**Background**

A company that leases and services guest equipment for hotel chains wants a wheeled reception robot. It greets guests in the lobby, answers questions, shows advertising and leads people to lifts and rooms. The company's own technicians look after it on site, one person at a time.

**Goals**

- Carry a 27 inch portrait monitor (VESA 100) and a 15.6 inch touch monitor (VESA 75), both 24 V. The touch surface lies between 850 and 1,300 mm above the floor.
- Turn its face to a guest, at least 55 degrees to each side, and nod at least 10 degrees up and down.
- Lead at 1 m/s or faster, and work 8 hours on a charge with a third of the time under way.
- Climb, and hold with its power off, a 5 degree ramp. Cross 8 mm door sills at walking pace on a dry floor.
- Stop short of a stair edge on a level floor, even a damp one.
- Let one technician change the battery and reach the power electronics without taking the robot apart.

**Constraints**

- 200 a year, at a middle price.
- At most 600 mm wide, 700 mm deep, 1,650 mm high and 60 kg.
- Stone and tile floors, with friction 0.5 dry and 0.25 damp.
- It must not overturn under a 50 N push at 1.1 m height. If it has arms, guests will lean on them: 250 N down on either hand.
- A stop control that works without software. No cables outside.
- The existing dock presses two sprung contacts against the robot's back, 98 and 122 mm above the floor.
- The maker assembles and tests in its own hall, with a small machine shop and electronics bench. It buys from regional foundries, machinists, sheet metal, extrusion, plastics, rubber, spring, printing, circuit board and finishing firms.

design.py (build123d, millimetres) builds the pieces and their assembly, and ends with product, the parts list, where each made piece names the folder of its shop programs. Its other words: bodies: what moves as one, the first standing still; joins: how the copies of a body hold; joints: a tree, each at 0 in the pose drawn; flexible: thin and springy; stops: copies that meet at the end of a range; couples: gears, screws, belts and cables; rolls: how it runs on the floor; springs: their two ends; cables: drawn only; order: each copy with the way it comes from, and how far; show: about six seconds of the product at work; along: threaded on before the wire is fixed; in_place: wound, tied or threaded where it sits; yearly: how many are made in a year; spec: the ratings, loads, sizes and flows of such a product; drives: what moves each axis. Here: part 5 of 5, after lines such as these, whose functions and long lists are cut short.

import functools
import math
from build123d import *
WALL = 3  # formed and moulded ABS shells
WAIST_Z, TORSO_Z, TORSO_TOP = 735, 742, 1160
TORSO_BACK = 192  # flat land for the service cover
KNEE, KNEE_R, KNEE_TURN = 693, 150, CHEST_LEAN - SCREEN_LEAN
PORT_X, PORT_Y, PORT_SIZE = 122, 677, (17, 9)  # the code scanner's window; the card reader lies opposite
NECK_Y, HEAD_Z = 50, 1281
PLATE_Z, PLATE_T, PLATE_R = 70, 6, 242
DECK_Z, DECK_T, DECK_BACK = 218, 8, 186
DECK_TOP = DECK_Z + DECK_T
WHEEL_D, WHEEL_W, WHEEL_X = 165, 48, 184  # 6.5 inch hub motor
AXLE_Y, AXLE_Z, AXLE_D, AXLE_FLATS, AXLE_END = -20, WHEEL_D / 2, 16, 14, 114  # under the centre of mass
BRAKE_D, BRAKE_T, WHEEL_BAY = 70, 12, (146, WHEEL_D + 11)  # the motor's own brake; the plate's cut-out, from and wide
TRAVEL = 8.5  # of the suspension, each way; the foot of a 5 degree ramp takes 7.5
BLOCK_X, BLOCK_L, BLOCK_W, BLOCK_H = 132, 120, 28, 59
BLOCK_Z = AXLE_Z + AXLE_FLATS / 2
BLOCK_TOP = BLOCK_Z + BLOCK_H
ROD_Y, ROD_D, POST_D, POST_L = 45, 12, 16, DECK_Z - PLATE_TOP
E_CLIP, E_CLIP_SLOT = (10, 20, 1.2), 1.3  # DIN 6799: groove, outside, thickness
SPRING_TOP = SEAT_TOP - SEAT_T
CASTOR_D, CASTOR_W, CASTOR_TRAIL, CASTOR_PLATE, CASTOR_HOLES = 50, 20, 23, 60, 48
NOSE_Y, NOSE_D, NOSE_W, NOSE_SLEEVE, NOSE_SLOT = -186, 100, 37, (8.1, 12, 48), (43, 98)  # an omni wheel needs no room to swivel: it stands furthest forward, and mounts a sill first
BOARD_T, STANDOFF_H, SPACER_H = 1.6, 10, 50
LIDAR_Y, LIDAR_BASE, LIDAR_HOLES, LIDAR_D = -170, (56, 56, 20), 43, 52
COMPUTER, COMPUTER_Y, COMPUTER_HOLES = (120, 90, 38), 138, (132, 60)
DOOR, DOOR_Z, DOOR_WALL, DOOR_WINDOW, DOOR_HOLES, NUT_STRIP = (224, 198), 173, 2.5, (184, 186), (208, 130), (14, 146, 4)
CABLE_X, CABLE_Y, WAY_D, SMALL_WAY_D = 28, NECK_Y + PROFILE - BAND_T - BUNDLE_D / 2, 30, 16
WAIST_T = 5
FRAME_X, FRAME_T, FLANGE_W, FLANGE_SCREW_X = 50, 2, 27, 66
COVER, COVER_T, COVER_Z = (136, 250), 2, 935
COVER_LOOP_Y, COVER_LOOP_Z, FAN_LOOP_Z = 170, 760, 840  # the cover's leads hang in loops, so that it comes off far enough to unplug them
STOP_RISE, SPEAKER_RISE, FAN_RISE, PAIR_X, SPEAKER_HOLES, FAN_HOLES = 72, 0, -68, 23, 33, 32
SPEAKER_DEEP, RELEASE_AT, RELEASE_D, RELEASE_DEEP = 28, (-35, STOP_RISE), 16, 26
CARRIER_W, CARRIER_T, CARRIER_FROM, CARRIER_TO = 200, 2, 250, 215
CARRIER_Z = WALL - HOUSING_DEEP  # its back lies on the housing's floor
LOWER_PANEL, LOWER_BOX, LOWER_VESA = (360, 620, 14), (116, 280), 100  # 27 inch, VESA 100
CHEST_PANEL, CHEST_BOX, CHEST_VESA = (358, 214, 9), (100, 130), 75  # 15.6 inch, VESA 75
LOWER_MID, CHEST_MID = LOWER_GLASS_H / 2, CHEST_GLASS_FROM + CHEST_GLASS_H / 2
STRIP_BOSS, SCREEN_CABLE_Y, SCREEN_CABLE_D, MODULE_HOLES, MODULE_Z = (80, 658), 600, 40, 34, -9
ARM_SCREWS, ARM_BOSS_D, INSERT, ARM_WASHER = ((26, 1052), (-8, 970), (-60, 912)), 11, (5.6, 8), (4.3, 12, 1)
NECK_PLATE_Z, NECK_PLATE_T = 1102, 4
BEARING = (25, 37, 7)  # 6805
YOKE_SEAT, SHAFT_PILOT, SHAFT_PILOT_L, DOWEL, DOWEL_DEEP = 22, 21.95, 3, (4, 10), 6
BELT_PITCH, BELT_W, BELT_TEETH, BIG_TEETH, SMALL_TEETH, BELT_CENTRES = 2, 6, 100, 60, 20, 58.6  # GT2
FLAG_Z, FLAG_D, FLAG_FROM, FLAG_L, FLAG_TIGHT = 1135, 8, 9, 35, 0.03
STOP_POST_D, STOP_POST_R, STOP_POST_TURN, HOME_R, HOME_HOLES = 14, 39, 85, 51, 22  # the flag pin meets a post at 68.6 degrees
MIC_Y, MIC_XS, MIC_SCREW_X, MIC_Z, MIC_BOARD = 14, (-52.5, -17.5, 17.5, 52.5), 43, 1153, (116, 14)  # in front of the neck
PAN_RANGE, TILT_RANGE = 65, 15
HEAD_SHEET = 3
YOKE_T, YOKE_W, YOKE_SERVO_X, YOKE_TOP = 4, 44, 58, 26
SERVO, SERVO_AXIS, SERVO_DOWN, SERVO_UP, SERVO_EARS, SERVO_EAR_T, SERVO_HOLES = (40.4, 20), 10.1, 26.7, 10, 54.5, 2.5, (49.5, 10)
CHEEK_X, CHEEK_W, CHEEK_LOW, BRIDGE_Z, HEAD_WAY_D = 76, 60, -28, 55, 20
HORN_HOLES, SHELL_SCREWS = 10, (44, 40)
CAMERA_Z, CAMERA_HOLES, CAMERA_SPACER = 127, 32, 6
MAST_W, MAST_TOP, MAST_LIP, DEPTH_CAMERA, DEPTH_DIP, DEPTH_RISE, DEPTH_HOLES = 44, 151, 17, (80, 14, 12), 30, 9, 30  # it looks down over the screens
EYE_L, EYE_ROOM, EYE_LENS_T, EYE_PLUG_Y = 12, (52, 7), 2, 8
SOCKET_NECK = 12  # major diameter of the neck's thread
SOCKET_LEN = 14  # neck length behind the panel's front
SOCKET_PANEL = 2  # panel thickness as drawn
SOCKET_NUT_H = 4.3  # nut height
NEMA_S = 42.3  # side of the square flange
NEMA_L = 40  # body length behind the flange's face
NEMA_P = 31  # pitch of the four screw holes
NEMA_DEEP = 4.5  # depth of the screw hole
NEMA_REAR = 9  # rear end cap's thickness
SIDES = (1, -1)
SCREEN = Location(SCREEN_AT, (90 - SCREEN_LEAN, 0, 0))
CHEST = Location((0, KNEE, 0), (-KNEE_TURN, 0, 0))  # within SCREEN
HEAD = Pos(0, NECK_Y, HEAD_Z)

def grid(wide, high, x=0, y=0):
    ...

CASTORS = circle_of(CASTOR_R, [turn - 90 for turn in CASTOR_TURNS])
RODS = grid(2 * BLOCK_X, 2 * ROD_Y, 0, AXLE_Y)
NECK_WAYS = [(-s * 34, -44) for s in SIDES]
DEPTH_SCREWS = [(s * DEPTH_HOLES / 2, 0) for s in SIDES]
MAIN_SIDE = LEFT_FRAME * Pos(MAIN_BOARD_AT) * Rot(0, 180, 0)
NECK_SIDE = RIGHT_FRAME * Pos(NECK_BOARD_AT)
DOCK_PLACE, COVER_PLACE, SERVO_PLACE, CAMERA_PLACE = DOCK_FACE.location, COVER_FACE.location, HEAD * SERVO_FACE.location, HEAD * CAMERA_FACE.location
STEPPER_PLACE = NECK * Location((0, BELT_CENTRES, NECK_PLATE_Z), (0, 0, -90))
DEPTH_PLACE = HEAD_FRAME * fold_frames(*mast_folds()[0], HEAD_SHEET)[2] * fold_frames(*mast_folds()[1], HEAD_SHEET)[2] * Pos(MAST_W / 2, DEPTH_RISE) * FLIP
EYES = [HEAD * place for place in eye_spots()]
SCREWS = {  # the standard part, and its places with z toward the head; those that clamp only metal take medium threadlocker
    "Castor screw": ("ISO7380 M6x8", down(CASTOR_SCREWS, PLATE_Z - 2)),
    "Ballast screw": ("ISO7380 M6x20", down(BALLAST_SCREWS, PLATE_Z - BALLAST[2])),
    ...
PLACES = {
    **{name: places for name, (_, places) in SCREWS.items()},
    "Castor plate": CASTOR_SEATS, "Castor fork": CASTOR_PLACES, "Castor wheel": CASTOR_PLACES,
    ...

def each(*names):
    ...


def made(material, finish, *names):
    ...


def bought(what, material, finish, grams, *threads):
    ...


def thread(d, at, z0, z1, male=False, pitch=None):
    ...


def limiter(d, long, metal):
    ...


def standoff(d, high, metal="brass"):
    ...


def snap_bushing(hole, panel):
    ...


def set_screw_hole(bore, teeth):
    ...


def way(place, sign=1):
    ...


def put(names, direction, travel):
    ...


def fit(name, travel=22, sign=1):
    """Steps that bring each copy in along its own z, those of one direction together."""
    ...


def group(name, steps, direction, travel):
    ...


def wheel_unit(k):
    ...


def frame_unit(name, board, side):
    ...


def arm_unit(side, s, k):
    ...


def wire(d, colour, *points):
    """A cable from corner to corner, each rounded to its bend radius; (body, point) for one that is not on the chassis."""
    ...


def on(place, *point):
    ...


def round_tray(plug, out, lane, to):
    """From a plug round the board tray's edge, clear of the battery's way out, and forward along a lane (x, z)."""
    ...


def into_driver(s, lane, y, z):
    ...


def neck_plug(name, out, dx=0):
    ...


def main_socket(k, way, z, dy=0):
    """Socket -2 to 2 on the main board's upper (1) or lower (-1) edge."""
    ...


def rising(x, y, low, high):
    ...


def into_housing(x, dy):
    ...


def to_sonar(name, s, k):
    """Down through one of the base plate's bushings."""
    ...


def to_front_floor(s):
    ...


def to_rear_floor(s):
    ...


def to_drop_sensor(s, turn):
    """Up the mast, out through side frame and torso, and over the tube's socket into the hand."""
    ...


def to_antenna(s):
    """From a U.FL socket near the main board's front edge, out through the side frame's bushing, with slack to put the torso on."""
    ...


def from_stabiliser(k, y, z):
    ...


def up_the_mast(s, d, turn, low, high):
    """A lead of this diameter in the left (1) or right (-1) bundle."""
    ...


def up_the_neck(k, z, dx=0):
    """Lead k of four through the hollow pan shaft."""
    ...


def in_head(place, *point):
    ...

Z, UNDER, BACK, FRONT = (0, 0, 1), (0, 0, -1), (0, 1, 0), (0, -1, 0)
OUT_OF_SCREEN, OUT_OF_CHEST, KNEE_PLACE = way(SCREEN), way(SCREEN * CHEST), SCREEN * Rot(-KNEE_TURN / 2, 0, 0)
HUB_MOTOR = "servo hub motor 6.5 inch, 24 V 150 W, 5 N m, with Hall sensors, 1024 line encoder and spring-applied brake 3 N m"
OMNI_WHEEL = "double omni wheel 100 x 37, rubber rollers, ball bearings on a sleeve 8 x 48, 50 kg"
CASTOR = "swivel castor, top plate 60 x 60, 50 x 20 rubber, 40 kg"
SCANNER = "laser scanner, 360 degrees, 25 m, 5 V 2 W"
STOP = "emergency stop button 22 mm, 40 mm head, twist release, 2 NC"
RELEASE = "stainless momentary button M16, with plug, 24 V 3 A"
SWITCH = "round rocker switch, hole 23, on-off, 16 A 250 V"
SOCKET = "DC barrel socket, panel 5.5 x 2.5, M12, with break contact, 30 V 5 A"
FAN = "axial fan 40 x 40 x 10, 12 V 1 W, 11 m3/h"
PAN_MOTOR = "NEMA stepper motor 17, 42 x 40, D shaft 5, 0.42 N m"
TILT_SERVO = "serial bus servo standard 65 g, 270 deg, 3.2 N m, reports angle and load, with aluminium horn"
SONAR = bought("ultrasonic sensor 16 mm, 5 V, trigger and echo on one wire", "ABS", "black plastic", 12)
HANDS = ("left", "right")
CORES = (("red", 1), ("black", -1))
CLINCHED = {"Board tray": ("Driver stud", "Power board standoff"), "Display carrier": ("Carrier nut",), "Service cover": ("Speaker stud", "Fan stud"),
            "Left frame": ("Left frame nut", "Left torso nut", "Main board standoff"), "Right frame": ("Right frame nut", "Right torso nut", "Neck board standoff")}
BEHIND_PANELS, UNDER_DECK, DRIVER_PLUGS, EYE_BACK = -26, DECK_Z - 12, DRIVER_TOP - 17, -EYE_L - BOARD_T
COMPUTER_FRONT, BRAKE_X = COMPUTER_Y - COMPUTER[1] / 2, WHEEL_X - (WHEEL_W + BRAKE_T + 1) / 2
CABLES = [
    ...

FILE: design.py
    *[wire(6.5, "black", *[(f"{hand} block", (s * x, AXLE_Y, AXLE_Z)) for x in (AXLE_END, 88)], (s * 88, 15, 140), (s * 114, 80, 155), *rising(s * 114, 214, 155, DRIVER_PLUGS),
           *into_driver(s, 114, 130, DRIVER_PLUGS)) for hand, s in zip(HANDS, SIDES)],  # their loops round the deck's edge let the board tray come out
    *[wire(3, "black", *round_tray(f"{hand} brake", out, (90, z), 22), *across, *[(f"{hand} block", p) for p in ((s * 108, AXLE_Y, 160), *rising(s * BRAKE_X, AXLE_Y, 160, AXLE_Z + BRAKE_D / 2))])
      for hand, s, out, z, across in (("left", 1, 18, 176, []), ("right", -1, 14, 170, [(-88, 22, 170)]))],
    wire(4, "yellow", *round_tray("stop", 26, (-104, 196), 30), (-24, 30, 196), *up_the_mast(-1, 4, 0, 196, COVER_LOOP_Z + 10), (-5, COVER_LOOP_Y, COVER_LOOP_Z + 10),
         *rising(-5, 112, 900, COVER_Z + STOP_RISE), on(COVER_PLACE, 5, STOP_RISE, COVER_T - 47)),
    wire(3, "yellow", *round_tray("release", 22, (104, 177), 6), (-CABLE_X, 6, 177), *up_the_mast(-1, 3, 290, 177, COVER_LOOP_Z + 20), (8, COVER_LOOP_Y, COVER_LOOP_Z + 20),
         *rising(8, 125, 900, COVER_Z + 40), *[on(COVER_PLACE, *RELEASE_AT, COVER_T - RELEASE_DEEP - out) for out in (25, 0)]),
    wire(4.5, "red", *round_tray("stabiliser", 27.5, (103, 170), 50), *from_stabiliser(5, 50, 200)[::-1]),
    wire(4.5, "red", *from_stabiliser(3, CABLE_Y - 4, 192), *up_the_mast(1, 4.5, 270, 192, 775), *into_housing(8, -2), on(SCREEN, 8, LOWER_MID + LOWER_BOX[1] / 2, BEHIND_PANELS)),
    wire(4.5, "red", *from_stabiliser(2, CABLE_Y, 197), *up_the_mast(1, 4.5, 0, 197, 780), *main_socket(0, -1, 818)[::-1]),
    wire(4, "red", *from_stabiliser(1, 70, UNDER_DECK), (50, 70, UNDER_DECK), (50, COMPUTER_FRONT, UNDER_DECK)),
    wire(4.5, "red", *round_tray("neck", 20, (-97, 184), 14), (24, 14, 184), *up_the_mast(1, 4.5, 180, 184, 790), (0, 72, 880), *neck_plug("supply", 36)[::-1]),
    wire(3.5, "grey", *round_tray("link", 14, (-90, 194), 120), (-COMPUTER[0] / 2, 120, 194)),
    wire(3.5, "grey", *into_driver(1, 100, 152, DRIVER_PLUGS)[::-1], *rising(100, 204, DRIVER_PLUGS, UNDER_DECK), (100, 170, UNDER_DECK), (COMPUTER[0] / 2, 170, UNDER_DECK)),
    wire(3.5, "black", (0, LIDAR_Y + LIDAR_BASE[1] / 2, DECK_TOP + 10), *rising(0, LIDAR_Y + 45, DECK_TOP + 10, UNDER_DECK), (0, COMPUTER_FRONT, UNDER_DECK)),
    wire(5, "blue", (-50, COMPUTER_FRONT, 188), *up_the_mast(-1, 5, 215, 188, 765), (-20, 35, 795), *main_socket(-1, -1, 800)[::-1]),
    *[wire(2.5, "grey", *route) for s in SIDES for route in (to_sonar("inner sonar", s, s < 0), to_sonar("outer sonar", s, 2 + (s < 0)), to_front_floor(s), to_rear_floor(s))],
    *[wire(2.5, "grey", *to_drop_sensor(s, turn)) for s, turn in zip(SIDES, (50, 125))],
    wire(5, "black", *main_socket(-2, -1, 812), *into_housing(-8, -2), on(SCREEN, -8, LOWER_MID + LOWER_BOX[1] / 2, BEHIND_PANELS)),
    wire(5, "black", *main_socket(-2, 1, 968), (20, -15, 968), *into_housing(0, 5), on(SCREEN, 0, KNEE - 4, BEHIND_PANELS), on(SCREEN * CHEST, 0, CHEST_MID - CHEST_BOX[1] / 2, BEHIND_PANELS)),
    wire(3, "black", *main_socket(-1, 1, 978, -3), (30, 5, 978), *into_housing(9, 6), on(SCREEN, 50, PORT_Y, -22), on(SCREEN, PORT_X - 11, PORT_Y, -18)),
    wire(3, "black", *main_socket(-1, 1, 984, 3), (-12, 10, 984), *into_housing(-9, 6), on(SCREEN, -50, PORT_Y, -28), on(SCREEN, -PORT_X, PORT_Y, -28), on(SCREEN, -PORT_X, PORT_Y, MODULE_Z - BOARD_T - 4)),
    *[wire(3, "black", *main_socket(k, -1, COVER_LOOP_Z), *rising(x, 145, COVER_LOOP_Z, COVER_Z + SPEAKER_RISE), (x, TORSO_BACK - SPEAKER_DEEP, COVER_Z + SPEAKER_RISE)) for k, x in ((1, -PAIR_X), (2, PAIR_X))],
    wire(3, "black", *main_socket(1, 1, 1030), *rising(NECK_WAYS[1][0], NECK_Y + NECK_WAYS[1][1], 1055, FLAG_Z - 10), (NECK_WAYS[1][0], MIC_Y - 4, MIC_Z - BOARD_T)),
    wire(3, "grey", *main_socket(2, 1, 964), *neck_plug("link", 30)[::-1]),
    *[wire(1.5, colour, *neck_plug("fans", 22, s * 2.5 + dx), (dx - 16, 90 + s * 2.5 + dx, FAN_LOOP_Z + dx), *rising(s * 16 + dx, 118 - dx, FAN_LOOP_Z + dx, COVER_Z + FAN_RISE),
           *[(s * 30 + dx, y, COVER_Z + FAN_RISE + 19) for y in (135, TORSO_BACK - 10)]) for s in SIDES for colour, dx in CORES],
    wire(3, "black", *neck_plug("stepper", 24), (-16, 90, 1038), (-45, NECK_Y + BELT_CENTRES, 1038), on(STEPPER_PLACE, 0, -45, NEMA_REAR * 0.6 - NEMA_L), on(STEPPER_PLACE, 0, -NEMA_S / 2 - 12, NEMA_REAR * 0.6 - NEMA_L)),
    wire(3, "grey", *neck_plug("home", 30), *rising(NECK_WAYS[0][0], NECK_Y + NECK_WAYS[0][1], 1050, FLAG_Z - 11), (-6, NECK_Y - HOME_R, FLAG_Z - 11)),
    wire(3, "orange", *neck_plug("servo", 50), *up_the_neck(0, 1005), ("neck", (YOKE_SERVO_X - 22, NECK_Y, 1232)), ("neck", on(SERVO_PLACE, SERVO_AXIS - SERVO[0], 0, -22))),
    wire(3.5, "black", *main_socket(0, 1, 1010), *up_the_neck(3, 1020), in_head(HEAD, 0, -3.8, 30), in_head(HEAD, 0, -3.8, CAMERA_Z), in_head(CAMERA_PLACE, 0, 0, CAMERA_SPACER)),
    wire(3.5, "blue", (-26, COMPUTER_FRONT, 198), *up_the_mast(-1, 3.5, 75, 198, 800), *up_the_neck(2, 900), *[in_head(HEAD, -3.8, 0, z) for z in (30, 75)], in_head(HEAD, -31, -16, 105),
         *[in_head(DEPTH_PLACE, 31, 0, -out) for out in (24, 0)]),
    *[wire(1.5, colour, *neck_plug("eyes", 36 + dx, dx), *up_the_neck(1, 1012 - dx, dx), ("neck", on(HEAD, dx - 12, 3, -5)),
           *[in_head(EYES[1], dx, EYE_PLUG_Y, EYE_BACK - out) for out in (30, 0)]) for colour, dx in CORES],
    *[wire(1.5, colour, *[in_head(EYES[1], dx, -EYE_PLUG_Y, EYE_BACK - out) for out in (0, 18 - dx)], *[in_head(EYES[0], -dx, EYE_PLUG_Y, EYE_BACK - out) for out in (18 - dx, 0)]) for colour, dx in CORES],
    *[wire(1.2, "black", *to_antenna(s)) for s in SIDES],
]

product = {
    "name": "Hotel reception robot",
    "yearly": 200,
    "pieces": {
        **made("ABS", "white paint", "Base cover", "Base ring", "Skirt", "Left torso", "Right torso", "Display housing", "Left arm", "Right arm", "Upper head", "Lower head", "Door"),
        **made("ABS", "black plastic", "Plinth"),
        **made("PA12", "white paint", "Strip", "Collar"),
        **made("PA12", "white plastic", "Neck shield"),
        **made("PA12", "dark grey paint", "Ear pod"),
        **made("PA12", "light grey paint", "Ear cap"),
        **made("acrylic", "black plastic", "Arm inlay"),
        **made("acrylic", "black plastic", "Visor", "Crest window"),  # smoked: black from outside, while the camera sees through
        **made("acrylic", "dark grey plastic", "Eye lens"),
        **made("acrylic", "white plastic", "Eye ring"),  # opal, lit from behind
        **made("mild steel S235", "zinc steel", "Base plate", "Ballast", "Nut strip"),
        **made("steel DC01", "zinc steel", "Battery tray", "Battery strap", "Battery keeper", "Board tray", "Nose bracket", "Drop bracket", "Torso bracket", "Display carrier"),
        **made("steel DC01", "white paint", "Left frame", "Right frame"),
        **made("aluminium 5052-H32", "aluminium", "Deck", "Scanner plate", "Cross plate", "Neck plate", "Yoke", "Head frame", "Rim tab"),
        **made("aluminium 5052-H32", "black paint", "Waist plate"),
        **made("aluminium 5052-H32", "white paint", "Service cover"),
        **made("aluminium 6061-T6", "aluminium", "Post", "Axle block", "Axle cap", "Rail", "Arm tube", "Pan housing", "Pan shaft", "Pan spacer", "Stop post", "Ring post"),
        **made("aluminium 6063-T6", "aluminium", "Upright"),
        **made("hardened shaft steel", "ground steel", "Guide rod"),
        **made("acetal (POM)", "black plastic", "Spring seat"),
        **made("spring steel", "blackened steel", "Spring"),
        **made("rubber", "black rubber", "Buffer", "Pad"),
        **made("foam", "black rubber", "Gasket"),
        **made("brass C260", "nickel", "Charging contact"),  # rigid: the dock's contacts are sprung
        **made("FR4", "green plastic", "Power board", "Neck board", "Eye board"),
        **{name: {"bought": what} for name, (what, _) in SCREWS.items()},
        **{name: {"bought": f"ISO10511 M{d}"} for name, d in (("Nose nut", 8), ("Driver nut", 4), ("Pivot nut", 4), ("Speaker nut", 3), ("Fan nut", 3))},
        **{name: {"bought": "STUD " + size} for name, size in (("Driver stud", "M4x12"), ("Speaker stud", "M3x10"), ("Fan stud", "M3x18"))},
        **{f"{name} board standoff": {"bought": "STANDOFF M3x12"} for name in ("Power", "Main", "Neck")},
        "Pulley set screw": {"bought": "ISO4026 M3x5"},
        **{f"{name} arm insert": bought("brass heat-set insert M4 x 8, knurl 6.3, for a 5.6 hole", "brass", "brass", 1, thread(4, (0, 0), 0, -INSERT[1])) for name in ("Left", "Right")},
        **{f"Rod {end} washer": bought("heavy washer DIN7349 M6, 17 x 3, zinc steel", "mild steel", "zinc steel", 4.6) for end in ("foot", "head")},
        "Base ring washer": bought("large or penny washer ISO7093 M6, 18 x 1.6, zinc steel", "mild steel", "zinc steel", 2.79),
        **{f"{name} arm washer": bought("large or penny washer ISO7093 M4, 12 x 1, zinc steel", "mild steel", "zinc steel", 0.77) for name in ("Left", "Right")},
        "Tube pin": bought("slotted spring pin ISO 8752 5 x 40, heavy duty, 17.54 kN", "spring steel", "blackened steel", 3.7),
        "Rod clip": {"bought": f"DIN6799 {E_CLIP[0]}"},
        "Keeper screw": bought("knurled thumb screw M5 x 8, with collar, head 20 x 11.5", "stainless steel 303", "stainless steel", 15.2, thread(5, (0, 0), 0, -8, True)),
        "Contact sleeve": limiter(3, DOOR_WALL, "brass"),
        "VESA sleeve": limiter(4, WALL, "zinc steel"),
        "Rail sleeve": limiter(5, WALL, "zinc steel"),
        "Ring terminal": bought("insulated cable lug with eye M3, for 1.5 mm2", "copper, tinned", "tin", 0.5),
        **{name: {"bought": "CLINCH M5"} for name in ("Left frame nut", "Right frame nut", "Carrier nut")},
        **{name: {"bought": "CLINCH M4"} for name in ("Left torso nut", "Right torso nut", "Bracket nut")},
        "Flag pin": {"bought": f"ISO2338 {FLAG_D}x{FLAG_L}"},
        "Yoke dowel": {"bought": f"ISO2338 {DOWEL[0]}x{DOWEL[1]}"},
        "Pan bearing inner": {"bought": "BEARING 6805"},
        "Pan bearing outer": {"bought": "BEARING 6805"},
        "Circlip": {**bought("shaft circlip DIN 471 25 x 1.2, groove 23.9 x 1.3", "spring steel", "blackened steel", 1.8), "flexible": True},
        "Pivot screw": bought("shoulder screw 5 x 8, M4, 12.9", "alloy steel 12.9", "blackened steel", 3.7, thread(4, (0, 0), -2, -8, True)),
        "Slot nut": bought("slide-in T-slot nut for 20 mm profile, slot 6, M5", "mild steel", "zinc steel", 2, thread(5, (0, 0), 1, -3.4)),
        "Guide bush": bought("linear ball bush 12 x 21 x 57, long, 657 N", "bearing steel", "ground steel", 80),
        "Pivot bush": bought("flanged plain bush 5 x 7 x 5, flange 11, plastic", "PA6", "dark grey plastic", 0.2),
        "Scanner spacer": bought("aluminium round spacer M3 x 8, plain, outside 6", "aluminium", "aluminium", 0.44),

        "Camera standoff": standoff(3, CAMERA_SPACER),
        "Collar spacer": standoff(4, SPACER_H),
        "Base spacer": standoff(6, SPACER_H, "zinc steel"),
        "Base bushing": snap_bushing(SMALL_WAY_D, PLATE_T),
        "Deck bushing": snap_bushing(WAY_D, DECK_T),
        "Neck bushing": snap_bushing(SMALL_WAY_D, NECK_PLATE_T),
        "Frame bushing": snap_bushing(SMALL_WAY_D, FRAME_T),
        "Head bushing": snap_bushing(HEAD_WAY_D, HEAD_SHEET),
        "Display bushing": snap_bushing(SCREEN_CABLE_D, CARRIER_T),
        "Waist bushing": snap_bushing(WAY_D, WAIST_T),
        "P-clip": bought("nylon P-clip 12 mm, 10 wide, M4, black", "PA6", "black plastic", 0.95),
        "Castor plate": bought(CASTOR, "zinc steel", "zinc steel", 86),
        "Castor fork": bought(CASTOR, "zinc steel", "zinc steel", 93),
        "Castor wheel": bought(CASTOR, "rubber", "grey rubber", 33),
        "Nose wheel": bought(OMNI_WHEEL, "PA6-GF30", "black plastic", 270),
        "Nose sleeve": bought(OMNI_WHEEL, "zinc steel", "zinc steel", 23),
        "Wheel stator": bought(HUB_MOTOR, "steel", "steel", 1600),
        "Wheel hub": bought(HUB_MOTOR, "aluminium", "black paint", 1150),
        "Wheel tyre": bought(HUB_MOTOR, "rubber", "black rubber", 450),
        "Battery": bought("lithium-ion battery pack 7S7P 21700, 25.2 V 35 Ah, with protection board, thermistor, XT60 socket and 15 A blade fuse", "lithium cells in shrink sleeve", "blue plastic", 3750),
        "Wheel driver": bought("two-channel servo driver for hub motors, 24 V, 15 A each, CAN", "aluminium", "black paint", 430),
        "Navigation computer": bought("fanless navigation computer with inertial unit, 24 V 10 W", "aluminium", "dark grey paint", 520),
        "Stabiliser": bought("DC-DC stabiliser, 18 to 36 V in, 24 V 5 A out", "aluminium", "aluminium", 280),
        "Main board": bought("Android main board with two display outputs, amplifier, Wi-Fi and 4G, 24 V 10 W", "FR4", "green plastic", 190),
        "Antenna": bought("self-adhesive film antenna 90 x 15, 0.7 to 6 GHz, with coaxial lead and U.FL plug", "polyimide", "black plastic", 2),
        "Laser scanner": bought(SCANNER, "aluminium", "black paint", 120, *[thread(3, p, 0, 6) for p in grid(LIDAR_HOLES, LIDAR_HOLES)]),
        "Laser scanner dome": bought(SCANNER, "PC", "black plastic", 70),
        "Front sonar": SONAR,
        "Rear sonar": SONAR,
        "Drop sensor": bought("narrow-beam laser time-of-flight drop sensor, 8 m on black, 100 readings a second, 5 V, UART", "ABS", "black plastic", 3),
        "Floor sensor": bought("infrared floor sensor with background suppression, set to 85 mm, 2 ms, 5 V, output high over a floor", "ABS", "black plastic", 3),
        "Main switch": bought(SWITCH, "PA6", "black plastic", 6),
        "Main switch rocker": bought(SWITCH, "PC", "black plastic", 2.5),
        "Charging socket": bought(SOCKET, "PA6", "black plastic", 2, thread(SOCKET_NECK, (0, 0), 0, -SOCKET_LEN, True, 1)),
        "Charging socket pins": bought(SOCKET, "brass", "nickel", 0.55),
        "Charging socket nut": bought(SOCKET, "brass", "nickel", 2, thread(SOCKET_NECK, (0, 0), -SOCKET_PANEL, -SOCKET_PANEL - SOCKET_NUT_H, pitch=1)),
        "Portrait display": bought("open-frame LCD monitor 27 inch, VESA 100, 24 V 25 W", "zinc steel", "zinc steel", 3600,
                                   *[thread(4, p, CARRIER_Z + CARRIER_T, CARRIER_Z + CARRIER_T + 9) for p in grid(LOWER_VESA, LOWER_VESA)]),
        "Portrait glass": bought("tempered cover glass 380 x 646 x 3", "glass", "#2b2e30 plastic", 1840),
        "Chest display": bought("open-frame LCD touch monitor 15.6 inch, VESA 75, 24 V 8 W", "zinc steel", "zinc steel", 950,
                                *[thread(4, p, CARRIER_Z + CARRIER_T, CARRIER_Z + CARRIER_T + 9) for p in grid(CHEST_VESA, CHEST_VESA)]),
        "Chest glass": bought("tempered touch glass 380 x 236 x 3", "glass", "#1e1f21 plastic", 670),
        "Code scanner": bought("bar code scanner module, USB, 5 V", "ABS", "black plastic", 10),
        "Card reader": bought("contactless card reader module 13.56 MHz, USB, 5 V", "FR4", "red plastic", 8),
        "Speaker": bought("loudspeaker in a sealed box 40 x 40 x 28, 4 ohm, 3 W", "zinc steel", "black plastic", 50),
        "Fan frame": bought(FAN, "PBT", "black plastic", 10),
        "Fan rotor": bought(FAN, "PBT", "dark grey plastic", 7),
        "Stop button": bought(STOP, "PA6", "yellow plastic", 14, thread(22, (0, 0), -0.5, -13, True, 1.5)),
        "Stop button head": bought(STOP, "PA6", "red plastic", 14),
        "Stop button nut": bought(STOP, "PA6", "grey plastic", 4, thread(22, (0, 0), -COVER_T, -COVER_T - 6, pitch=1.5)),
        "Stop button contacts": bought(STOP, "PA6", "grey plastic", 28),
        "Release button": bought(RELEASE, "stainless steel 304", "stainless steel", 13.7, thread(RELEASE_D, (0, 0), 0, -15, True, 1)),
        "Release button nut": bought(RELEASE, "brass", "nickel", 2.4, thread(RELEASE_D, (0, 0), -COVER_T, -COVER_T - 3, pitch=1)),
        "Pan pulley": bought("timing pulley GT2, 60 teeth, 6 mm belt, bore 25", "aluminium", "aluminium", 33, set_screw_hole(BEARING[0], BIG_TEETH)),
        "Motor pulley": bought("timing pulley GT2, 20 teeth, 6 mm belt, bore 5", "aluminium", "aluminium", 6, set_screw_hole(5, SMALL_TEETH)),
        "Pan belt": {**bought(f"timing belt GT2, {BELT_W} wide, endless, {BELT_TEETH * BELT_PITCH} long", "rubber", "black rubber", 1.5), "flexible": True},
        "Pan motor": bought(PAN_MOTOR, "die-cast aluminium", "aluminium", 53.2, *[thread(3, p, 0, -NEMA_DEEP) for p in grid(NEMA_P, NEMA_P)]),
        "Pan motor stator": bought(PAN_MOTOR, "laminated steel", "black paint", 222.6),
        "Pan motor leads": bought(PAN_MOTOR, "copper wire in pvc", "red plastic", 0.23),
        "Pan motor rotor": bought(PAN_MOTOR, "stainless steel 303", "ground steel", 4.1),
        "Home sensor": bought("slotted optical sensor, 5 V", "PBT", "black plastic", 5),
        "Microphone array": bought("linear array of four microphones, USB, 5 V", "FR4", "black plastic", 10),
        "Tilt servo": bought(TILT_SERVO, "aluminium", "black plastic", 62),
        "Tilt servo output": bought(TILT_SERVO, "aluminium", "aluminium", 6, *[thread(3, p, CHEEK_X - YOKE_SERVO_X, CHEEK_X - YOKE_SERVO_X - 3) for p in grid(HORN_HOLES, HORN_HOLES)]),
        "Camera": bought("camera module 2 megapixel, board 38 x 38, M12 lens, USB, 5 V", "FR4", "black plastic", 18),
        "Depth camera": bought("stereo depth camera module 80 x 14 x 12, 87 x 58 degrees, USB, 5 V", "aluminium", "black plastic", 20, *[thread(3, p, 0, 5) for p in DEPTH_SCREWS]),
    },
    "bodies": {
        "chassis": ["Base plate-1"],
        **{f"{hand} block": [f"{name}-{k}" for name in ("Axle block", "Axle cap", "Wheel stator")]
           + [f"{name}-{i}" for name in ("Cap screw", "Guide bush") for i in (2 * k - 1, 2 * k)] for k, hand in enumerate(HANDS, 1)},
        **{f"{hand} wheel": [f"Wheel hub-{k}", f"Wheel tyre-{k}"] for k, hand in enumerate(HANDS, 1)},
        **{f"castor {part} {k}": [f"Castor {part}-{k}"] for part in ("fork", "wheel") for k in range(1, 5)},
        "nose wheel": ["Nose wheel-1"],
        "pan rotor": ["Pan motor rotor-1", "Motor pulley-1", "Pulley set screw-2"],
        "neck": ["Pulley set screw-1", *each("Pan shaft", "Pan bearing inner", "Pan spacer", "Circlip", "Flag pin", "Pan pulley", "Yoke", "Yoke dowel", "Yoke screw", "Tilt servo", "Servo screw", "Pivot bush",
                                             "Neck shield", "Shield screw")],
        "head": each("Head frame", "Head bushing", "Tilt servo output", "Horn screw", "Pivot screw", "Pivot nut", "Camera standoff", "Camera", "Camera screw", "Lower head", "Upper head", "Lower head screw",
                     "Upper head screw", "Depth camera", "Mast screw", "Crest window", "Visor", "Eye ring", "Eye lens", "Eye board", "Ear pod", "Ear cap"),
    },
    "joins": [
        *[[f"Guide bush-{i}", f"Axle block-{(i + 1) // 2}", "glue"] for i in range(1, 5)],
        *[[copy, "Base ring-1", "glue"] for copy in each("Rim tab")],
        *[[copy, "Microphone array-1", "glue"] for copy in each("Gasket")],
        *[[copy, "Base plate-1", "glue"] for copy in each("Buffer")],
        ["Pad-1", "Battery tray-1", "glue"], ["Pad-2", "Battery tray-1", "glue"], ["Pad-3", "Battery strap-1", "glue"], ["Pad-4", "Deck-1", "glue"],
        *[[copy, "Plinth-1", "glue"] for copy in each("Front sonar")],
        *[[copy, "Door-1", "glue"] for copy in each("Rear sonar")],
        *[[copy, "Base cover-1", "glue"] for copy in each("Nut strip")],
        *[[copy, sheet + "-1", "press"] for sheet, names in CLINCHED.items() for copy in each(*names)],  # clinched
        *[[f"Bracket nut-{k}", f"Torso bracket-{k}", "press"] for k in (1, 2)],  # clinched
        *[[copy, panel + "-1", "snap"] for name, panel in (("Base", "Base plate"), ("Deck", "Deck"), ("Waist", "Waist plate"), ("Neck", "Neck plate"), ("Head", "Head frame"), ("Display", "Display carrier")) for copy in each(name + " bushing")],
        ["Frame bushing-1", "Left frame-1", "snap"], ["Frame bushing-2", "Right frame-1", "snap"], ["Main switch-1", "Door-1", "snap"],
        *[[f"Tube pin-{i}", f"Arm tube-{(i + 1) // 2}", "press"] for i in range(1, 5)],
        ["Portrait glass-1", "Portrait display-1", "glue"], ["Chest glass-1", "Chest display-1", "glue"],
        *[[copy, f"{name} arm-1", "press"] for name in ("Left", "Right") for copy in each(f"{name} arm insert")],  # knurled, and melted in
        ["Arm inlay-1", "Left arm-1", "glue"], ["Arm inlay-2", "Right arm-1", "glue"],
        ["Antenna-1", "Left torso-1", "glue"], ["Antenna-2", "Right torso-1", "glue"],
        *[[copy, "Pan housing-1", "press"] for copy in each("Pan bearing outer")],
        *[[copy, "Pan shaft-1", "glue"] for copy in each("Pan bearing inner")],
        *[[copy, "Pan shaft-1", "press"] for copy in each("Flag pin", "Yoke dowel")],
        ["Pivot bush-1", "Yoke-1", "press"],
        ["Crest window-1", "Upper head-1", "glue"], ["Visor-1", "Upper head-1", "glue"],  # the visor only lies in the lower half, so the head opens
        *[[f"Eye ring-{k}", other, "glue"] for k in (1, 2) for other in ("Visor-1", f"Eye lens-{k}", f"Eye board-{k}")],  # the boards by a tape that peels off
        *[[f"Ear pod-{k}", other, how] for k in (1, 2) for other, how in (("Upper head-1", "snap"), ("Lower head-1", "snap"), (f"Ear cap-{k}", "glue"))],
    ],
    "joints": [
        *[{"name": f"{hand} suspension", "type": "slide", "on": "chassis", "moves": f"{hand} block", "at": [s * BLOCK_X, AXLE_Y + ROD_Y, BLOCK_Z], "axis": Z, "range": [-TRAVEL, TRAVEL]}
          for hand, s in zip(HANDS, SIDES)],  # a wheel drops below the castors only over a dip
        *[{"name": f"{hand} wheel", "type": "hinge", "on": f"{hand} block", "moves": f"{hand} wheel", "at": [s * WHEEL_X, AXLE_Y, AXLE_Z], "axis": [1, 0, 0]} for hand, s in zip(HANDS, SIDES)],
        *[{"name": f"castor swivel {k}", "type": "hinge", "on": "chassis", "moves": f"castor fork {k}", "at": [x, y, PLATE_Z], "axis": Z} for k, (x, y) in enumerate(CASTORS, 1)],
        *[{"name": f"castor wheel {k}", "type": "hinge", "on": f"castor fork {k}", "moves": f"castor wheel {k}", "at": [x, y + CASTOR_TRAIL, CASTOR_D / 2], "axis": [1, 0, 0]} for k, (x, y) in enumerate(CASTORS, 1)],
        {"name": "nose wheel", "type": "hinge", "on": "chassis", "moves": "nose wheel", "at": [0, NOSE_Y, NOSE_D / 2], "axis": [1, 0, 0]},
        {"name": "head pan", "type": "hinge", "on": "chassis", "moves": "neck", "at": [0, NECK_Y, NECK_PLATE_Z], "axis": Z, "range": [-PAN_RANGE, PAN_RANGE]},
        {"name": "pan rotor", "type": "hinge", "on": "chassis", "moves": "pan rotor", "at": [0, NECK_Y + BELT_CENTRES, NECK_PLATE_Z], "axis": Z},
        {"name": "head tilt", "type": "hinge", "on": "neck", "moves": "head", "at": [0, NECK_Y, HEAD_Z], "axis": [1, 0, 0], "range": [-TILT_RANGE, TILT_RANGE]},
    ],
    "stops": [{"joint": f"{hand} suspension", "at": at, "between": pair} for hand, k, i in zip(HANDS, (1, 2), (1, 3))
              for at, pair in ((-TRAVEL, [f"Axle block-{k}", f"Buffer-{i}"]), (TRAVEL, [f"Axle block-{k}", f"Spring seat-{i}"]))],
    "springs": [{"copy": f"Spring-{i}", "from": [f"{HANDS[x < 0]} block", [x, y, BLOCK_TOP]], "to": ["chassis", [x, y, SPRING_TOP]]} for i, (x, y) in enumerate(RODS, 1)],
    "couples": [{"follows": "pan rotor", "drive": "head pan", "between": ["Motor pulley-1", "Pan pulley-1"], "belt": "Pan belt-1"}],
    "drives": [
        *[{"joint": f"{hand} wheel", "by": [f"Wheel stator-{k}", f"Wheel hub-{k}"], "rated": 5, "peak": 13, "speed": 830, "brake": True} for k, hand in enumerate(HANDS, 1)],
        {"joint": "head pan", "by": ["Pan motor-1", "Pan motor rotor-1"], "rated": 0.5, "peak": 0.7, "speed": 60},  # 0.25 N m at 1 A, times 3
        {"joint": "head tilt", "by": ["Tilt servo-1", "Tilt servo output-1"], "rated": 1, "peak": 2.8, "speed": 45},
    ],
    "rolls": {"along": FRONT, "wheels": [*[[f"{hand} wheel", f"Wheel tyre-{k}"] for k, hand in enumerate(HANDS, 1)], *[[f"castor wheel {k}", f"Castor wheel-{k}"] for k in range(1, 5)],
                                         ["nose wheel", "Nose wheel-1"]]},
    "cables": CABLES,
    "order": [
        {"put": ["Base plate-1"]},
        put(each("Castor plate", "Castor fork", "Castor wheel"), UNDER, 30), *fit("Castor screw"), put("Ballast-1", UNDER, 30), *fit("Ballast screw"), *fit("Floor sensor"), *fit("Floor sensor screw"),
        *fit("Guide rod", 25), *fit("Post"), *fit("Post foot screw"), *fit("Buffer", 155), *wheel_unit(1), *wheel_unit(2), *fit("Rod foot washer"), *fit("Rod foot screw"),
        *fit("Spring", 80), *fit("Spring seat", 75), put(each("Rod clip"), (-1, 0, 0), 20),
        *fit("Base bushing", 15),
        put("Battery tray-1", Z, 20), *fit("Tray screw"), put(["Pad-1", "Pad-2"], Z, 35), put("Battery-1", Z, 40),
        *group("strap", [{"put": ["Battery strap-1"]}, put("Pad-3", UNDER, 95)], Z, 100), *fit("Strap screw"), put("Battery keeper-1", BACK, 30), *fit("Keeper screw"),
        *group("plinth", [{"put": ["Plinth-1"]}, *fit("Front sonar", 25)], UNDER, 80), *fit("Plinth screw"),
        *group("nose wheel", [{"put": ["Nose bracket-1"]}, *fit("Nose bolt", 70), put(["Nose sleeve-1", "Nose wheel-1"], (-1, 0, 0), 70), put("Nose bracket-2", (-1, 0, 0), 20),
                              put("Nose nut-1", (-1, 0, 0), 35)], UNDER, 60), *fit("Nose bracket screw"),
        *group("deck", [
            {"put": ["Deck-1"]}, *fit("Deck bushing", 16), *fit("Upright"), *fit("Upright foot screw"),
            *[put([copy for copy, place in zip(each("Slot nut"), PLACES["Slot nut"]) if place.position.Z == z], Z, WAIST_Z - z + 10) for z in sorted({p.position.Z for p in PLACES["Slot nut"]})],
            *fit("Cross plate"), *fit("Cross plate screw"), *fit("P-clip"), *fit("P-clip screw"),
            put("Pad-4", Z, 10), *fit("Ring post"), *fit("Ring post screw"),
            *group("scanner", [{"put": ["Scanner plate-1"]}, *fit("Scanner spacer"), put(["Laser scanner-1", "Laser scanner dome-1"], Z, 20), *fit("Scanner screw")], UNDER, 60),
            *fit("Scanner plate screw"), put("Navigation computer-1", UNDER, 20), *fit("Computer screw"), put("Stabiliser-1", UNDER, 20), *fit("Stabiliser screw"), *fit("Base spacer")], Z, 50),
        *fit("Post head screw"), *fit("Rod head washer"), *fit("Rod head screw"),
        *group("base cover", [{"put": ["Base cover-1"]}, *fit("Nut strip", 10, -1)], Z, 690),
        *group("base ring", [{"put": ["Base ring-1"]}, *fit("Rim tab", 10)], Z, 470), *fit("Base ring washer"), *fit("Base ring screw"),
        *group("board tray", [{"put": ["Board tray-1"]}, *fit("Driver stud", 15, -1), *fit("Power board standoff", 15, -1),
                              put("Wheel driver-1", UNDER, 20), *fit("Driver nut"), put("Power board-1", BACK, 20), *fit("Power board screw")], BACK, 190), *fit("Board tray screw"),
        *group("door", [
            {"put": ["Door-1"]}, *fit("Charging contact"), *fit("Contact sleeve"), *fit("Ring terminal"), *fit("Contact screw"),
            *fit("Rear sonar", 25), put(["Main switch-1", "Main switch rocker-1"], BACK, 30),
            put(each("Charging socket", "Charging socket pins"), BACK, 25), put("Charging socket nut-1", FRONT, 20)], BACK, 40), *fit("Door screw"),
        *group("skirt", [{"put": ["Waist plate-1"]}, *fit("Waist bushing", 14), put("Skirt-1", UNDER, 20), *fit("Skirt screw")], Z, 420),
        *[step for k, nut in enumerate(fit("Bracket nut", 8), 1) for step in group(f"bracket {k}", [{"put": [f"Torso bracket-{k}"]}, nut], Z, 10)],
        *group("upper body", [
            {"put": ["Display housing-1"]}, *group("carrier", [{"put": ["Display carrier-1"]}, *fit("Carrier nut", 8)], OUT_OF_SCREEN, 60),
            put(each("Rail"), OUT_OF_SCREEN, 40), *fit("Rail sleeve"), *fit("Rail screw"), *fit("VESA sleeve"), put("Display bushing-1", way(SCREEN, -1), 14),
            *group("portrait screen", [{"put": ["Portrait display-1"]}, put("Portrait glass-1", OUT_OF_SCREEN, 10)], OUT_OF_SCREEN, 50), *fit("Lower display screw"),
            *group("chest screen", [{"put": ["Chest display-1"]}, put("Chest glass-1", OUT_OF_CHEST, 10)], OUT_OF_CHEST, 50), *fit("Chest display screw"),
            *group("strip", [{"put": ["Strip-1"]}, put(["Code scanner-1", "Card reader-1"], way(SCREEN, -1), 30), *fit("Module screw")], OUT_OF_SCREEN, 45), *fit("Strip screw"),
            *frame_unit("Left", "Main board", MAIN_SIDE), *frame_unit("Right", "Neck board", NECK_SIDE), *fit("Lower carrier screw"),
            *[{"put": [copy], "path": [way(place, 22), [math.copysign(160, place.position.X), 0, 0]]} for copy, place in zip(each("Chest carrier screw"), PLACES["Chest carrier screw"])]], Z, 480),
        *fit("Upright head screw", 25), *fit("Frame foot screw"), *fit("Frame bushing", 12), put(each("Arm tube"), (1, 0, 0), 300),
        *[{"put": [copy], "path": [way(place, 42), [math.copysign(180, place.position.X), 0, 0]]} for copy, place in zip(each("Tube pin"), PLACES["Tube pin"])],
        *group("pan drive", [
            {"put": ["Pan housing-1"]}, put(["Pan bearing inner-1", "Pan bearing outer-1"], UNDER, 12), put(["Pan bearing inner-2", "Pan bearing outer-2"], Z, 12),
            put("Neck plate-1", Z, 10), *fit("Pan housing screw"), *fit("Neck bushing", 12), put(each("Pan motor", "Pan motor stator", "Pan motor leads", "Pan motor rotor"), UNDER, 30), *fit("Stepper screw"),
            *group("pan shaft", [{"put": ["Pan shaft-1"]}, put("Flag pin-1", FRONT, 16), put("Yoke dowel-1", Z, 12), put("Pan pulley-1", UNDER, 70), put("Pulley set screw-1", FRONT, 12), put("Pan spacer-1", UNDER, 55)], Z, 55),
            put("Circlip-1", UNDER, 10), put("Motor pulley-1", Z, 20), put("Pulley set screw-2", (1, 0, 0), 10),
            {"put": ["Pan belt-1"], "in_place": "wound"},  # looped over the shaft and both pulleys
            put("Home sensor-1", FRONT, 25), *fit("Home sensor screw"), *fit("Stop post"), *fit("Stop post screw"), *fit("Collar spacer")], Z, 60), *fit("Neck plate screw"),
        *arm_unit("left", 1, 1), *arm_unit("right", -1, 2), *fit("Torso screw"), *fit("Torso front screw"),
        *group("collar", [{"put": ["Collar-1"]}, *group("microphones", [{"put": ["Microphone array-1"]}, *fit("Gasket", 8)], UNDER, 15), *fit("Microphone screw")], Z, 60), *fit("Collar screw"),
        put("Lower head-1", Z, 40),
        *group("yoke", [{"put": ["Yoke-1"]}, put("Neck shield-1", UNDER, 30), *fit("Shield screw"),
                        put("Pivot bush-1", (-1, 0, 0), 8), put(["Tilt servo-1", "Tilt servo output-1"], (-1, 0, 0), 35), *fit("Servo screw")], Z, 90), *fit("Yoke screw"),
        *group("head frame", [{"put": ["Head frame-1"]}, *fit("Head bushing", 12), *fit("Camera standoff"), put("Camera-1", FRONT, 15), *fit("Camera screw"),
                              put("Depth camera-1", way(DEPTH_PLACE * Rot(DEPTH_DIP, 0, 0)), 25), *fit("Mast screw")], Z, 70),
        put("Pivot screw-1", (1, 0, 0), 18), put("Pivot nut-1", (-1, 0, 0), 10), *fit("Horn screw"), *fit("Lower head screw"),
        *group("upper head", [{"put": ["Upper head-1"]}, put("Crest window-1", FRONT, 20)], Z, 170), *fit("Upper head screw"),
        *group("face", [{"put": ["Visor-1"]}, *fit("Eye ring", 20), *fit("Eye lens", 10), *fit("Eye board", 10, -1)], FRONT, 45),
        *fit("Ear pod", 22), *fit("Ear cap", 10),
        *group("service cover", [
            {"put": ["Service cover-1"]}, *fit("Speaker stud", 14, -1), *fit("Fan stud", 22, -1),
            *fit("Speaker"), *fit("Speaker nut"), put(each("Fan frame", "Fan rotor"), FRONT, 20), *fit("Fan nut"),
            put(["Stop button-1", "Stop button head-1"], BACK, 20), put("Stop button nut-1", FRONT, 15), put("Stop button contacts-1", FRONT, 15),
            put("Release button-1", BACK, 32), put("Release button nut-1", FRONT, 30)], BACK, 55), *fit("Service cover screw"),
    ],
    "show": [
        {"move": {"roll": 450}, "seconds": 1.5},
        {"light": True, "move": {"head pan": 35}, "seconds": 0.9},
        {"move": {"head pan": -35}, "seconds": 1.7},
        {"move": {"head pan": 0, "head tilt": 12}, "seconds": 0.9},
        {"move": {"head tilt": -8}, "seconds": 0.7},
        {"move": {"head tilt": 0, "roll": 0}, "seconds": 1.5},
    ],
    "spec": {
        "size": [516, 613, 1455],
        "grams": 58000,
        "volts": 25.2, "watts": 88, "run_hours": 8,  # 76 W standing and 110 W under way, a third of the time; 350 W on a ramp with everything on
        "mates": [["Display carrier-1", "VESA 100"]],
    },
}
